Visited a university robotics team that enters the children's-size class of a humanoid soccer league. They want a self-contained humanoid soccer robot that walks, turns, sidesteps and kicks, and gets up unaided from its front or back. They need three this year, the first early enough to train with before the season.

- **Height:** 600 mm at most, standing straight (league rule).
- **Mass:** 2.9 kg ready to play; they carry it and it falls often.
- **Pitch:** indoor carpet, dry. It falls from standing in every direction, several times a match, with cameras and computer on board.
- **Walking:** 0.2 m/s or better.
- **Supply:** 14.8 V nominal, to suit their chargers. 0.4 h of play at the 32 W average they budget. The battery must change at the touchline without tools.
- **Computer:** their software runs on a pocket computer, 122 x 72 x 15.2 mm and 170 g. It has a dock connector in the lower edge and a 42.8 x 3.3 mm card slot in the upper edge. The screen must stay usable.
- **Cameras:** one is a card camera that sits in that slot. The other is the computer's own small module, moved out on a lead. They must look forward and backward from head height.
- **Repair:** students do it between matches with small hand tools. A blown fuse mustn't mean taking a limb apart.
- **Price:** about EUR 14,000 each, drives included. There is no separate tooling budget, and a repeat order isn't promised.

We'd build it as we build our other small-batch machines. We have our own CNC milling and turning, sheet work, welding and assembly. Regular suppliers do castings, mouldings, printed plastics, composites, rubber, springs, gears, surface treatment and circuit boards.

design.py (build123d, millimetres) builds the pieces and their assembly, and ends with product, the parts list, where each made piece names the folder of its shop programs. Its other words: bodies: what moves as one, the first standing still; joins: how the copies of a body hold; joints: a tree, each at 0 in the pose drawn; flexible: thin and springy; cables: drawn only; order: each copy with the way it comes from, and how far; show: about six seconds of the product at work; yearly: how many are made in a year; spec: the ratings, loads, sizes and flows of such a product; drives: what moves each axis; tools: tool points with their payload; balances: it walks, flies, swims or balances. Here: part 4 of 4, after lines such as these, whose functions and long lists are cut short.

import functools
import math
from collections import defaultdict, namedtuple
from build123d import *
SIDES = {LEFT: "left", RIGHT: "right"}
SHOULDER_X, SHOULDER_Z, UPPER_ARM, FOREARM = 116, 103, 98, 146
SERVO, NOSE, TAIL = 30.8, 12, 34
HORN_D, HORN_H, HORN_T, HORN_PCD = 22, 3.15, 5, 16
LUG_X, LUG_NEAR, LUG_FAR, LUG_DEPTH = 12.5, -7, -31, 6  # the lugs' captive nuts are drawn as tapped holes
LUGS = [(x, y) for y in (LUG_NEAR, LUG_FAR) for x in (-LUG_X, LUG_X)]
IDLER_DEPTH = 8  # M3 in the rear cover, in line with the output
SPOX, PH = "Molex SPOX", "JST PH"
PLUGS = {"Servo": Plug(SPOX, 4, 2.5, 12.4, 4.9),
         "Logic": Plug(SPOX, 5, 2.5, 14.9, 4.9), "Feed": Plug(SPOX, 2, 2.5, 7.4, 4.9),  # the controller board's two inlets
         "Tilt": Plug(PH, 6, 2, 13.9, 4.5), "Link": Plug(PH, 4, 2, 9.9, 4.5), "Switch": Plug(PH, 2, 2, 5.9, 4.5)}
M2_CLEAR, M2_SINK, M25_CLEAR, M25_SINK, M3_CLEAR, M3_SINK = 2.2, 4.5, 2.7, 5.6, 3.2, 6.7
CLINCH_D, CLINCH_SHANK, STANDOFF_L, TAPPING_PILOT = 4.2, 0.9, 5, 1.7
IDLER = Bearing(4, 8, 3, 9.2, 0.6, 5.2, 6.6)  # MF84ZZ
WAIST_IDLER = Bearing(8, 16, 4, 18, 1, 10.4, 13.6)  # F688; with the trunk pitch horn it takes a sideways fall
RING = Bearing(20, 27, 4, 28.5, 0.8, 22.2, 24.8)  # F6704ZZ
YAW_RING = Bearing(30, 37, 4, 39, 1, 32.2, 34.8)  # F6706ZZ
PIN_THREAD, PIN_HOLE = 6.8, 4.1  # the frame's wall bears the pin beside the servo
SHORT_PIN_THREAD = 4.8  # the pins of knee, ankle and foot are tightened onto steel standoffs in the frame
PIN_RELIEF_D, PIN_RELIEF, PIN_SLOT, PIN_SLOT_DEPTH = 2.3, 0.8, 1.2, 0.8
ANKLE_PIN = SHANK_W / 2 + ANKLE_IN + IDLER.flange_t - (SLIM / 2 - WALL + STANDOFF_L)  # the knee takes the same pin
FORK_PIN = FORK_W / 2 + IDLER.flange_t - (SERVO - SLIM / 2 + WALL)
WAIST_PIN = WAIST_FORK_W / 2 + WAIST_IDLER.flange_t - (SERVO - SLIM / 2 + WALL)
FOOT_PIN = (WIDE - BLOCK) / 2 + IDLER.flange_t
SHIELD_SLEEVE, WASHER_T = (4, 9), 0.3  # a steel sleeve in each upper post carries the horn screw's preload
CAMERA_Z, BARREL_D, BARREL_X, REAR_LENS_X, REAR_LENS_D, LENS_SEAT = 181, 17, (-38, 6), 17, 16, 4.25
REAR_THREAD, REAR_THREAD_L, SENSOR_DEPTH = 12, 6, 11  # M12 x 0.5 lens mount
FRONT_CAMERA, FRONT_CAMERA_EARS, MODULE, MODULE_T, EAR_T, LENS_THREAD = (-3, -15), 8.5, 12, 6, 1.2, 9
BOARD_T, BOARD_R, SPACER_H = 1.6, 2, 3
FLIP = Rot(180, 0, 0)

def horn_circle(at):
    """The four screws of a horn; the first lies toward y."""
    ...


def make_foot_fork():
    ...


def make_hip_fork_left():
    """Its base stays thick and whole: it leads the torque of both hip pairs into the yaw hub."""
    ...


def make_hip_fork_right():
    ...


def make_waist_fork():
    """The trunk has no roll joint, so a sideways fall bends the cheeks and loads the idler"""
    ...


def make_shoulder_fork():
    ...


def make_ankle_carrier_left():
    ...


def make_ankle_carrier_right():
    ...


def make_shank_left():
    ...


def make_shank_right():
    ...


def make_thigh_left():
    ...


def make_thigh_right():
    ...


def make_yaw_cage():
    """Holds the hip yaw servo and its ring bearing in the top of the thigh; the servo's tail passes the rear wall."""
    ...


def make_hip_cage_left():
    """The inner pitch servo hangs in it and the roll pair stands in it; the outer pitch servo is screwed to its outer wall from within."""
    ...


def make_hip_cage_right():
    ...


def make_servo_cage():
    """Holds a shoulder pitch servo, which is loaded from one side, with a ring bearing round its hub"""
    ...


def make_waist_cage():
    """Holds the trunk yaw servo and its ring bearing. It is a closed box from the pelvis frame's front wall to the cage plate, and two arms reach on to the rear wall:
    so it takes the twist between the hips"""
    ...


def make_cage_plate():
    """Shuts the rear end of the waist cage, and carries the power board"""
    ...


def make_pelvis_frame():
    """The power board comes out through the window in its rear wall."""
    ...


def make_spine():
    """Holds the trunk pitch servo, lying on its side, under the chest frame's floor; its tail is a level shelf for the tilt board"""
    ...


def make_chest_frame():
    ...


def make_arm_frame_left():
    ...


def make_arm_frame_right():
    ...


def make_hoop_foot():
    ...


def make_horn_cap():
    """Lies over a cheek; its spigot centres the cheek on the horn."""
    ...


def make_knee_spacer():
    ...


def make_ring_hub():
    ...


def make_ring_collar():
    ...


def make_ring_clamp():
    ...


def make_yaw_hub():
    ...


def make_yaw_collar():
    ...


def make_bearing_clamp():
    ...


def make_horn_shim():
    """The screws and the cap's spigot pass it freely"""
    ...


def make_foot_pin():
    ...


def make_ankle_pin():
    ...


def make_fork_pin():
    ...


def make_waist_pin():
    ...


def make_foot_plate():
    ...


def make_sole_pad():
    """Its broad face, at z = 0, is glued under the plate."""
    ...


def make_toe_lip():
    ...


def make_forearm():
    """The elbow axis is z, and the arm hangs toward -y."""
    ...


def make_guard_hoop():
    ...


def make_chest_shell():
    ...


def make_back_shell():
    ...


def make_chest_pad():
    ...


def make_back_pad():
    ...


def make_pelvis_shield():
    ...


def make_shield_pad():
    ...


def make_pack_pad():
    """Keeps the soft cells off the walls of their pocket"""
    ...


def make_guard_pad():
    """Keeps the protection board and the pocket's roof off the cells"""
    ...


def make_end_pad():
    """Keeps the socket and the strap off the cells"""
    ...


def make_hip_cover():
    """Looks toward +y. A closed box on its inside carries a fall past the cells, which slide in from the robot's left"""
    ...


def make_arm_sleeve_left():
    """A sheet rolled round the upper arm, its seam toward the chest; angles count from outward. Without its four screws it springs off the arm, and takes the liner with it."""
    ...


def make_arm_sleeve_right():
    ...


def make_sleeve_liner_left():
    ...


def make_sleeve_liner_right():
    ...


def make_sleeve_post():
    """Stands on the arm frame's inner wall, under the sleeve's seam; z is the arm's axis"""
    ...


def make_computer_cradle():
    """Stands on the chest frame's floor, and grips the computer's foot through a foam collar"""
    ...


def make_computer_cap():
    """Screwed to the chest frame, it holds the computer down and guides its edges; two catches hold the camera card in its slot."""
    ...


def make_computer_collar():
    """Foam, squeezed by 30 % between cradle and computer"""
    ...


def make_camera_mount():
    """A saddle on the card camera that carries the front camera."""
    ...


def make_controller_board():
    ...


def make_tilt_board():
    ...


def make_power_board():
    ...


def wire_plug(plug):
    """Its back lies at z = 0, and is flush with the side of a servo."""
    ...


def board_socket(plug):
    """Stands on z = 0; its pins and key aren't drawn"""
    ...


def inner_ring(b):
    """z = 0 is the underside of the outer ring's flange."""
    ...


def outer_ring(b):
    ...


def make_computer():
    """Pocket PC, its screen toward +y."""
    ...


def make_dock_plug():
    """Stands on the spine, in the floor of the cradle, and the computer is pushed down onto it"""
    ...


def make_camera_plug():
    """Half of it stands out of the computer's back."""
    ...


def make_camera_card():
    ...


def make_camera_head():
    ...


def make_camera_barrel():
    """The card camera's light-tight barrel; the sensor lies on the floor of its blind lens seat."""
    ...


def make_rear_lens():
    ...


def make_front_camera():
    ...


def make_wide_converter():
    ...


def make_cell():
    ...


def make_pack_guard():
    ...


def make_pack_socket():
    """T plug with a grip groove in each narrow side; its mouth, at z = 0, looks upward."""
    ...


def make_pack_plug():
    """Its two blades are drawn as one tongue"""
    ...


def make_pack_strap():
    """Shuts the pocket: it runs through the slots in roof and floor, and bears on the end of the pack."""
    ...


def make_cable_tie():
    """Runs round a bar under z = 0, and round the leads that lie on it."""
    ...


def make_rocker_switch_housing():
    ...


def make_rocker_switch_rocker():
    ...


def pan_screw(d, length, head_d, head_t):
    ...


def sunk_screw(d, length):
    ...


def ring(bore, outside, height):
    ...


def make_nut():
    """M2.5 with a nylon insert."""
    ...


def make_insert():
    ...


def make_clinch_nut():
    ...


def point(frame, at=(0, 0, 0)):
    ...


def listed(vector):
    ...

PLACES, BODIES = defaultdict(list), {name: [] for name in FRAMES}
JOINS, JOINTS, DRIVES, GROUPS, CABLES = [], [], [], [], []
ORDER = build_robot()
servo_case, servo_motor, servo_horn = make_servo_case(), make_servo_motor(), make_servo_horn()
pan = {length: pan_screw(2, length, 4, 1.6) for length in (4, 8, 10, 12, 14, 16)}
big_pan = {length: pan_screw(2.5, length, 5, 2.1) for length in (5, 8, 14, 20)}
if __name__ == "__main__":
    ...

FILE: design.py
    def copies(piece, shape):
        return [where * shape for where in PLACES[piece]]

    assembly = Compound(children=[
        *copies("Pelvis frame", make_pelvis_frame()),  # Pelvis frame
        *copies("Hip cage left", make_hip_cage_left()),  # Hip cage left
        *copies("Hip cage right", make_hip_cage_right()),  # Hip cage right
        *copies("Hip fork left", make_hip_fork_left()),  # Hip fork left
        *copies("Hip fork right", make_hip_fork_right()),  # Hip fork right
        *copies("Yaw cage", make_yaw_cage()),  # Yaw cage
        *copies("Thigh left", make_thigh_left()),  # Thigh left
        *copies("Thigh right", make_thigh_right()),  # Thigh right
        *copies("Shank left", make_shank_left()),  # Shank left
        *copies("Shank right", make_shank_right()),  # Shank right
        *copies("Ankle carrier left", make_ankle_carrier_left()),  # Ankle carrier left
        *copies("Ankle carrier right", make_ankle_carrier_right()),  # Ankle carrier right
        *copies("Foot fork", make_foot_fork()),  # Foot fork
        *copies("Foot plate", make_foot_plate()),  # Foot plate
        *copies("Sole pad", make_sole_pad()),  # Sole pad
        *copies("Toe lip", make_toe_lip()),  # Toe lip
        *copies("Servo cage", make_servo_cage()),  # Servo cage
        *copies("Waist cage", make_waist_cage()),  # Waist cage
        *copies("Cage plate", make_cage_plate()),  # Cage plate
        *copies("Waist fork", make_waist_fork()),  # Waist fork
        *copies("Spine", make_spine()),  # Spine
        *copies("Chest frame", make_chest_frame()),  # Chest frame
        *copies("Shoulder fork", make_shoulder_fork()),  # Shoulder fork
        *copies("Arm frame left", make_arm_frame_left()),  # Arm frame left
        *copies("Arm frame right", make_arm_frame_right()),  # Arm frame right
        *copies("Forearm", make_forearm()),  # Forearm
        *copies("Hoop foot", make_hoop_foot()),  # Hoop foot
        *copies("Guard hoop", make_guard_hoop()),  # Guard hoop
        *copies("Horn cap", make_horn_cap()),  # Horn cap
        *copies("Knee spacer", make_knee_spacer()),  # Knee spacer
        *copies("Ring hub", make_ring_hub()),  # Ring hub
        *copies("Ring collar", make_ring_collar()),  # Ring collar
        *copies("Ring clamp", make_ring_clamp()),  # Ring clamp
        *copies("Yaw hub", make_yaw_hub()),  # Yaw hub
        *copies("Yaw collar", make_yaw_collar()),  # Yaw collar
        *copies("Bearing clamp", make_bearing_clamp()),  # Bearing clamp
        *copies("Horn shim", make_horn_shim()),  # Horn shim
        *copies("Foot pin", make_foot_pin()),  # Foot pin
        *copies("Ankle pin", make_ankle_pin()),  # Ankle pin
        *copies("Fork pin", make_fork_pin()),  # Fork pin
        *copies("Waist pin", make_waist_pin()),  # Waist pin
        *copies("Chest shell", make_chest_shell()),  # Chest shell
        *copies("Back shell", make_back_shell()),  # Back shell
        *copies("Chest pad", make_chest_pad()),  # Chest pad
        *copies("Back pad", make_back_pad()),  # Back pad
        *copies("Pelvis shield", make_pelvis_shield()),  # Pelvis shield
        *copies("Shield pad", make_shield_pad()),  # Shield pad
        *copies("Pack pad", make_pack_pad()),  # Pack pad
        *copies("Guard pad", make_guard_pad()),  # Guard pad
        *copies("End pad", make_end_pad()),  # End pad
        *copies("Hip cover", make_hip_cover()),  # Hip cover
        *copies("Arm sleeve left", make_arm_sleeve_left()),  # Arm sleeve left
        *copies("Arm sleeve right", make_arm_sleeve_right()),  # Arm sleeve right
        *copies("Sleeve liner left", make_sleeve_liner_left()),  # Sleeve liner left
        *copies("Sleeve liner right", make_sleeve_liner_right()),  # Sleeve liner right
        *copies("Sleeve post", make_sleeve_post()),  # Sleeve post
        *copies("Computer cradle", make_computer_cradle()),  # Computer cradle
        *copies("Computer collar", make_computer_collar()),  # Computer collar
        *copies("Computer cap", make_computer_cap()),  # Computer cap
        *copies("Camera mount", make_camera_mount()),  # Camera mount
        *copies("Controller board", make_controller_board()),  # Controller board
        *copies("Tilt board", make_tilt_board()),  # Tilt board
        *copies("Power board", make_power_board()),  # Power board
        *copies("Servo plug", wire_plug(PLUGS["Servo"])),  # Servo plug
        *copies("Servo socket", board_socket(PLUGS["Servo"])),  # Servo socket
        *copies("Logic plug", wire_plug(PLUGS["Logic"])),  # Logic plug
        *copies("Logic socket", board_socket(PLUGS["Logic"])),  # Logic socket
        *copies("Feed plug", wire_plug(PLUGS["Feed"])),  # Feed plug
        *copies("Feed socket", board_socket(PLUGS["Feed"])),  # Feed socket
        *copies("Tilt plug", wire_plug(PLUGS["Tilt"])),  # Tilt plug
        *copies("Tilt socket", board_socket(PLUGS["Tilt"])),  # Tilt socket
        *copies("Link plug", wire_plug(PLUGS["Link"])),  # Link plug
        *copies("Link socket", board_socket(PLUGS["Link"])),  # Link socket
        *copies("Switch plug", wire_plug(PLUGS["Switch"])),  # Switch plug
        *copies("Switch socket", board_socket(PLUGS["Switch"])),  # Switch socket
        *copies("Computer", make_computer()),  # Computer
        *copies("Dock plug", make_dock_plug()),  # Dock plug
        *copies("Camera plug", make_camera_plug()),  # Camera plug
        *copies("Camera card", make_camera_card()),  # Camera card
        *copies("Camera head", make_camera_head()),  # Camera head
        *copies("Camera barrel", make_camera_barrel()),  # Camera barrel
        *copies("Rear lens", make_rear_lens()),  # Rear lens
        *copies("Front camera", make_front_camera()),  # Front camera
        *copies("Wide converter", make_wide_converter()),  # Wide converter
        *copies("Cell", make_cell()),  # Cell
        *copies("Pack guard", make_pack_guard()),  # Pack guard
        *copies("Pack socket", make_pack_socket()),  # Pack socket
        *copies("Pack plug", make_pack_plug()),  # Pack plug
        *copies("Pack strap", make_pack_strap()),  # Pack strap
        *copies("Switch housing", make_rocker_switch_housing()),  # Switch housing
        *copies("Switch rocker", make_rocker_switch_rocker()),  # Switch rocker
        *copies("Cable tie", make_cable_tie()),  # Cable tie
        *copies("Pin standoff", ring(3, CLINCH_D, STANDOFF_L)),  # Pin standoff
        *copies("Board standoff", ring(2.5, CLINCH_D, STANDOFF_L)),  # Board standoff
        *copies("Sleeve insert", make_insert()),  # Sleeve insert
        *copies("Clinch nut", make_clinch_nut()),  # Clinch nut
        *copies("Servo case", servo_case),  # Servo case
        *copies("Servo motor", servo_motor),  # Servo motor
        *copies("Servo horn", servo_horn),  # Servo horn
        *copies("Arm servo case", servo_case),  # Arm servo case
        *copies("Arm servo motor", servo_motor),  # Arm servo motor
        *copies("Arm servo horn", servo_horn),  # Arm servo horn
        *copies("Idler bearing outer ring", outer_ring(IDLER)),  # Idler bearing outer ring
        *copies("Idler bearing inner ring", inner_ring(IDLER)),  # Idler bearing inner ring
        *copies("Waist bearing outer ring", outer_ring(WAIST_IDLER)),  # Waist bearing outer ring
        *copies("Waist bearing inner ring", inner_ring(WAIST_IDLER)),  # Waist bearing inner ring
        *copies("Ring bearing outer ring", outer_ring(RING)),  # Ring bearing outer ring
        *copies("Ring bearing inner ring", inner_ring(RING)),  # Ring bearing inner ring
        *copies("Yaw bearing outer ring", outer_ring(YAW_RING)),  # Yaw bearing outer ring
        *copies("Yaw bearing inner ring", inner_ring(YAW_RING)),  # Yaw bearing inner ring
        *copies("Lug screw", sunk_screw(2, 6)),  # Lug screw

        *copies("Cage lug screw", sunk_screw(2, 8)),  # Cage lug screw
        *copies("Cage centre screw", sunk_screw(3, 10)),  # Cage centre screw
        *copies("Foot screw", sunk_screw(2.5, 8)),  # Foot screw
        *copies("Horn screw", pan[8]),  # Horn screw
        *copies("Knee screw", pan[10]),  # Knee screw
        *copies("Spine screw", sunk_screw(2.5, 5)),  # Spine screw
        *copies("Shoulder screw", pan[12]),  # Shoulder screw
        *copies("Hub screw", pan[14]),  # Hub screw
        *copies("Frame screw", pan[4]),  # Frame screw
        *copies("Hoop screw", pan_screw(3, 12, 5.6, 2.4)),  # Hoop screw
        *copies("Hoop foot screw", pan_screw(3, 8, 5.6, 2.4)),  # Hoop foot screw
        *copies("Shield screw", pan[16]),  # Shield screw
        *copies("Tab screw", big_pan[5]),  # Tab screw
        *copies("Board screw", big_pan[8]),  # Board screw
        *copies("Shield foot screw", big_pan[14]),  # Shield foot screw
        *copies("Cover screw", big_pan[20]),  # Cover screw
        *copies("Tapping screw", pan_screw(2.2, 6.5, 4.2, 1.8)),  # Tapping screw
        *copies("Foot nut", make_nut()),  # Foot nut
        *copies("Shield washer", ring(M2_CLEAR, 5, WASHER_T)),  # Shield washer
        *copies("Shield sleeve", ring(M2_CLEAR, *SHIELD_SLEEVE)),  # Shield sleeve
        *copies("Board spacer", ring(M25_CLEAR, 5, SPACER_H)),  # Board spacer
    ])


# ======================================================================== product
def made(folder, material, finish, **more):
    return {"folder": folder, "material": material, "finish": finish, **more}


def tapped(places, d, pitch, depth):
    return [{"male": False, "d": d, "pitch": pitch, "from": listed(p.position), "to": listed(point(p, (0, 0, -depth)))} for p in places]


def servo_pieces(kind, name, grams):
    lug_holes = [Pos(x, y) for x, y in LUGS] + [Pos(x, y, -SERVO) * FLIP for x, y in LUGS]
    return {f"{kind} case": {"bought": name, "material": "PA6-GF30", "finish": "black plastic", "grams": grams - 26,
                             "threads": tapped(lug_holes, 2, 0.4, LUG_DEPTH) + tapped([Pos(0, 0, -SERVO) * FLIP], 3, 0.5, IDLER_DEPTH)},
            f"{kind} motor": {"bought": name, "material": "steel", "finish": "chrome", "grams": 20},
            f"{kind} horn": {"bought": name, "material": "aluminium", "finish": "aluminium", "grams": 6, "threads": tapped(horn_circle(Pos(0, 0, HORN_H)), 2, 0.4, HORN_T)}}


def pin_piece(folder, length, thread=PIN_THREAD):
    return made(folder, "stainless steel 303", "stainless steel",
                threads=[{"male": True, "d": 3, "pitch": 0.5, "from": [0, 0, -length - PIN_RELIEF], "to": [0, 0, -length - thread]}])


def folder_of(name):
    return name.lower().replace(" ", "_")


FRAME_PIECES = ["Pelvis frame", "Foot fork", "Waist fork", "Shoulder fork", "Yaw cage", "Servo cage", "Waist cage", "Cage plate", "Spine", "Chest frame", "Hoop foot", "Bearing clamp", "Ring clamp",
                *[f"{name} {side}" for name in ("Ankle carrier", "Shank", "Thigh", "Hip fork", "Hip cage", "Arm frame") for side in SIDES.values()]]
IDLER_NAME, RING_NAME = "flanged ball bearing MF84ZZ, 4 x 8 x 3", "flanged thin section ball bearing F6704ZZ, 20 x 27 x 4"
YAW_RING_NAME = "flanged thin section ball bearing F6706ZZ, 30 x 37 x 4"
WAIST_IDLER_NAME = "flanged ball bearing F688, 8 x 16 x 4, greased"
PLUG_NAMES = {kind: f"{plug.series}, {plug.pins} pins at {plug.pitch} mm, {3 if plug.series == SPOX else 2} A" for kind, plug in PLUGS.items()}
CARD_CAMERA, SWITCH_NAME = "CompactFlash camera 1.3 megapixel with swivel head, 3.3 V", "rectangular rocker switch 21 x 15, cut-out 19.2 x 13, 1-pole, 10 A"
BLACK = "#17181a plastic"
# Screws and pins that go into metal get medium thread locker; those in the servos' plastic cases get a locker that plastics bear
FASTENERS = {"Lug screw": "ISO10642 M2x6", "Cage lug screw": "ISO10642 M2x8", "Cage centre screw": "ISO10642 M3x10", "Foot screw": "ISO10642 M2.5x8",
             "Spine screw": "ISO10642 M2.5x5", "Frame screw": "ISO7045 M2x4", "Horn screw": "ISO7045 M2x8", "Knee screw": "ISO7045 M2x10",
             "Shoulder screw": "ISO7045 M2x12", "Hub screw": "ISO7045 M2x14", "Shield screw": "ISO7045 M2x16", "Hoop screw": "ISO7045 M3x12", "Hoop foot screw": "ISO7045 M3x8",
             "Tab screw": "ISO7045 M2.5x5", "Board screw": "ISO7045 M2.5x8", "Shield foot screw": "ISO7045 M2.5x14", "Cover screw": "ISO7045 M2.5x20", "Board standoff": "STANDOFF M2.5x5",
             "Tapping screw": "TAPPING 2.2x6.5", "Foot nut": "ISO10511 M2.5", "Clinch nut": "CLINCH M2.5", "Pin standoff": "STANDOFF M3x5", "Shield washer": "ISO7089 M2"}

product = {
    "name": "NimbRo KidSize 2006 humanoid soccer robot",
    "yearly": 3,
    "balances": True,
    "pieces": {
        **{name: made(folder_of(name), "aluminium 6061-T6", "black anodised") for name in FRAME_PIECES},
        **{name: made(folder_of(name), "aluminium 6061-T6", "aluminium") for name in ("Horn cap", "Knee spacer", "Ring hub", "Ring collar", "Yaw hub", "Yaw collar")},
        "Horn shim": made("horn_shim", "aluminium 5052-H32", "aluminium"),
        **{name: pin_piece(folder_of(name), length, SHORT_PIN_THREAD) for name, length in (("Foot pin", FOOT_PIN), ("Ankle pin", ANKLE_PIN))},
        "Fork pin": pin_piece("fork_pin", FORK_PIN),
        "Waist pin": pin_piece("waist_pin", WAIST_PIN),
        "Foot plate": made("foot_plate", "phenolic laminate", BLACK),
        **{name: made(folder_of(name), "aluminium 7075-T6", "black anodised") for name in ("Forearm", "Guard hoop")},
        **{name: made(folder_of(name), "PA12", BLACK) for name in ("Chest shell", "Back shell", "Pelvis shield", "Hip cover", "Toe lip", "Sleeve post", "Computer cradle", "Computer cap", "Camera mount")},
        **{f"Arm sleeve {side}": made(f"arm_sleeve_{side}", "ABS", BLACK, flexible=True) for side in SIDES.values()},
        **{name: made(folder_of(name), "foam", "grey foam")
           for name in ("Chest pad", "Back pad", "Shield pad", "Pack pad", "Guard pad", "End pad", "Computer collar", "Sleeve liner left", "Sleeve liner right")},
        "Sole pad": made("sole_pad", "foam", "black foam"),
        "Controller board": made("controller_board", "FR4", "green"),
        "Tilt board": made("tilt_board", "FR4", "green"),
        "Power board": made("power_board", "FR4", "black"),
        **servo_pieces("Servo", "bus servo Dynamixel DX-117, 12 to 16 V, 1.2 A, 193:1, 3.63 N m", 66),
        **servo_pieces("Arm servo", "bus servo Dynamixel DX-113, 12 V, 0.5 A, 193:1, 1 N m", 58),
        **{f"{kind} {half}": {"bought": f"keyed {half} {name}", "material": "PA6", "finish": "white plastic", "grams": round(0.1 * PLUGS[kind].pins, 1)}
           for kind, name in PLUG_NAMES.items() for half in ("plug", "socket")},
        "Idler bearing outer ring": {"bought": IDLER_NAME, "material": "steel", "finish": "steel", "grams": 0.5},
        "Idler bearing inner ring": {"bought": IDLER_NAME, "material": "steel", "finish": "steel", "grams": 0.2},
        "Waist bearing outer ring": {"bought": WAIST_IDLER_NAME, "material": "steel", "finish": "steel", "grams": 2.5},
        "Waist bearing inner ring": {"bought": WAIST_IDLER_NAME, "material": "steel", "finish": "steel", "grams": 1.1},
        "Ring bearing outer ring": {"bought": RING_NAME, "material": "steel", "finish": "steel", "grams": 4},
        "Ring bearing inner ring": {"bought": RING_NAME, "material": "steel", "finish": "steel", "grams": 2.3},
        "Yaw bearing outer ring": {"bought": YAW_RING_NAME, "material": "steel", "finish": "steel", "grams": 5.5},
        "Yaw bearing inner ring": {"bought": YAW_RING_NAME, "material": "steel", "finish": "steel", "grams": 3.3},
        "Dock plug": {"bought": "keyed dock connector of the Pocket Loox, 22 pins, RS-232 and 5 V, lead at right angles", "material": "PA6", "finish": "black plastic", "grams": 2},
        "Camera plug": {"bought": "keyed plug of a camera extension lead, 20 pins at 0.5 mm", "material": "PA6", "finish": "black plastic", "grams": 0.2},
        "Computer": {"bought": "Pocket PC FSC Pocket Loox 720, 520 MHz, with its own protected 3.7 V cell", "material": "ABS", "finish": "#8c9488 plastic", "grams": 170},
        "Camera card": {"bought": CARD_CAMERA, "material": "steel", "finish": "#a8a584 paint", "grams": 12},
        "Camera head": {"bought": CARD_CAMERA, "material": "ABS", "finish": "black plastic", "grams": 10},
        "Camera barrel": {"bought": CARD_CAMERA, "material": "aluminium", "finish": "aluminium", "grams": 6,
                          "threads": tapped([Pos(0, 0, LENS_SEAT)], REAR_THREAD, 0.5, REAR_THREAD_L + 2)},
        "Rear lens": {"bought": "ultra-wide-angle lens, 150 degrees, M12 x 0.5", "material": "aluminium", "finish": "aluminium", "grams": 18,
                      "threads": [{"male": True, "d": REAR_THREAD, "pitch": 0.5, "from": [0, 0, LENS_SEAT], "to": [0, 0, LENS_SEAT - REAR_THREAD_L]}]},
        "Front camera": {"bought": "camera module 1.3 megapixel, 3.3 V", "material": "ABS", "finish": "black plastic", "grams": 3,
                         "threads": tapped([Pos(0, 0, MODULE_T)], LENS_THREAD, 0.5, 4)},
        "Wide converter": {"bought": "wide-angle converter lens, M9 x 0.5", "material": "aluminium", "finish": "chrome", "grams": 6,
                           "threads": [{"male": True, "d": LENS_THREAD, "pitch": 0.5, "from": [0, 0, 0], "to": [0, 0, -3.5]}]},
        "Cell": {"bought": "lithium polymer pouch cell 3.7 V, 1100 mAh, 30 C", "material": "lithium polymer", "finish": "aluminium", "grams": 28},
        "Pack guard": {"bought": "protection board for 4 lithium cells in series, 14.8 V, 25 A, with balancer and thermistor", "material": "FR4", "finish": "green", "grams": 4},
        "Pack socket": {"bought": "keyed socket with grip grooves, T type, 2 poles, 40 A", "material": "PA6", "finish": "red plastic", "grams": 2},
        "Pack plug": {"bought": "keyed plug, T type, 2 poles, 40 A", "material": "PA6", "finish": "red plastic", "grams": 2},
        "Pack strap": {"bought": "hook-and-loop strap 10 x 140", "material": "fabric", "finish": "black fabric", "grams": 1, "flexible": True},
        "Switch housing": {"bought": SWITCH_NAME, "material": "pa66", "finish": "black plastic", "grams": 3},
        "Switch rocker": {"bought": SWITCH_NAME, "material": "pa66", "finish": "red plastic", "grams": 1},
        "Cable tie": {"bought": "nylon tie 2.5 x 100, 80 N, drawn tight round a flat bar", "material": "pa66", "finish": "black plastic", "grams": 0.2},
        "Shield sleeve": {"bought": "round spacer M2 x 9, bore 2.2, outside 4, stainless steel", "material": "stainless steel", "finish": "stainless steel", "grams": 0.6},
        "Board spacer": {"bought": "round spacer M2.5 x 3, bore 2.7, outside 5, nylon", "material": "PA6", "finish": "white plastic", "grams": 0.03},
        "Sleeve insert": {"bought": "INSERT M2x4", "finish": "brass"},
        **{name: {"bought": size, "finish": "stainless steel"} for name, size in FASTENERS.items()},
    },
    "bodies": BODIES,
    "joins": JOINS,
    "joints": JOINTS,
    "drives": DRIVES,
    "tools": [{"on": f"Forearm-{k + 1}", "at": listed(point(at, (0, -FOREARM, 0))), "payload_kg": 0} for k, at in enumerate(PLACES["Forearm"])],  # there are no hands
    # Pack rail: four cells in series, 14.8 V, 2.2 A on average; 25 A if every drive stalls (18 x 1.2 A, 2.7 A for the arms, 0.7 A for logic and computer).
    #   Cells 33 A, protection board 25 A, T plug 40 A, 1.5 mm2 wires that stay on the pelvis, and on the power board a 20 A mini blade fuse,
    #   which bears that stall for seconds, and a transistor, whose gate the rocker switches. All twelve fuses sit in holders, behind the hip cover.
    #   The rocker so cuts all drives. The cells' tabs and balance wires aren't drawn
    #   Nine four-wire leads feed two DX-117 each, 2.4 A through a 3 A fuse and 3 A plugs, with one wire in each contact:
    #   in each leg the hip roll pair, the hip pitch pair, hip yaw with ankle roll, and knee with ankle pitch; in the trunk yaw with pitch.
    # Arm rail: 12 V, 3 A from a step-down converter on the controller board, by a feed with a 3 A fuse; two leads of 1.5 A serve three DX-113 each.
    # Logic rail: 5 V, 0.1 A from that board's regulator, by a feed with a 1 A fuse: controller, RS-485 and RS-232 drivers, and the tilt board by its six-wire lead.
    # Computer rail: 5 V, 1.5 A from a second converter on the logic feed; it charges the computer's own 3.7 V cell through the dock's lead, which carries RS-232 too.
    #   The computer feeds both cameras: the card in its slot, the front camera by its extension lead.
    # Each servo holds its own motor driver and potentiometer, and answers on the RS-485 pair of its lead; the logic feed takes the pair down to the power board.
    # At the controller board the arms' feed has two pins and the logic feed five, so neither can change places with the other or with an arm's four-pin 12 V lead.
    # There are no brakes and no fans.
    "cables": CABLES,
    "order": GROUPS + ORDER,  # each lead is plugged in once its servo is screwed fast in the frame; the leads are tied last
    "show": [
        {"move": {"left hip roll": -6, "right hip roll": 9, "left ankle roll": -6, "left shoulder roll": 35, "right shoulder roll": 35,
                  "right hip pitch": 22, "right knee": 50, "right ankle pitch": -28, "left elbow": 60, "right elbow": 60}, "seconds": 1},
        {"move": {"right hip pitch": -22, "right knee": 80, "right hip yaw": 12, "right ankle roll": 8, "trunk pitch": 18, "trunk yaw": -20,
                  "left shoulder pitch": -40, "right shoulder pitch": 45}, "seconds": 1},
        {"move": {"right hip pitch": 62, "right knee": -8, "right hip yaw": 0, "right ankle pitch": 15, "trunk pitch": -8, "trunk yaw": 20,
                  "left shoulder pitch": 60, "right shoulder pitch": -45}, "seconds": 0.6},
        {"move": {"left hip roll": 0, "right hip roll": 0, "left ankle roll": 0, "right ankle roll": 0, "right hip pitch": 0, "right knee": 0, "right ankle pitch": 0,
                  "trunk pitch": 0, "trunk yaw": 0, "left shoulder pitch": 0, "right shoulder pitch": 0}, "seconds": 1},
        {"move": {"left hip pitch": 40, "left knee": 72, "left ankle pitch": -32, "left hip yaw": 15, "left shoulder roll": 110, "right shoulder roll": 110,
                  "left elbow": 40, "right elbow": 40}, "seconds": 1.2},
        {"move": {"left hip pitch": 0, "left knee": 0, "left ankle pitch": 0, "left hip yaw": 0, "left shoulder roll": 0, "right shoulder roll": 0,
                  "left elbow": 0, "right elbow": 0}, "seconds": 1.2},
    ],
    "spec": {"size": [None, None, 600], "grams": 2900, "volts": 14.8, "watts": 32, "run_hours": 0.4},
}
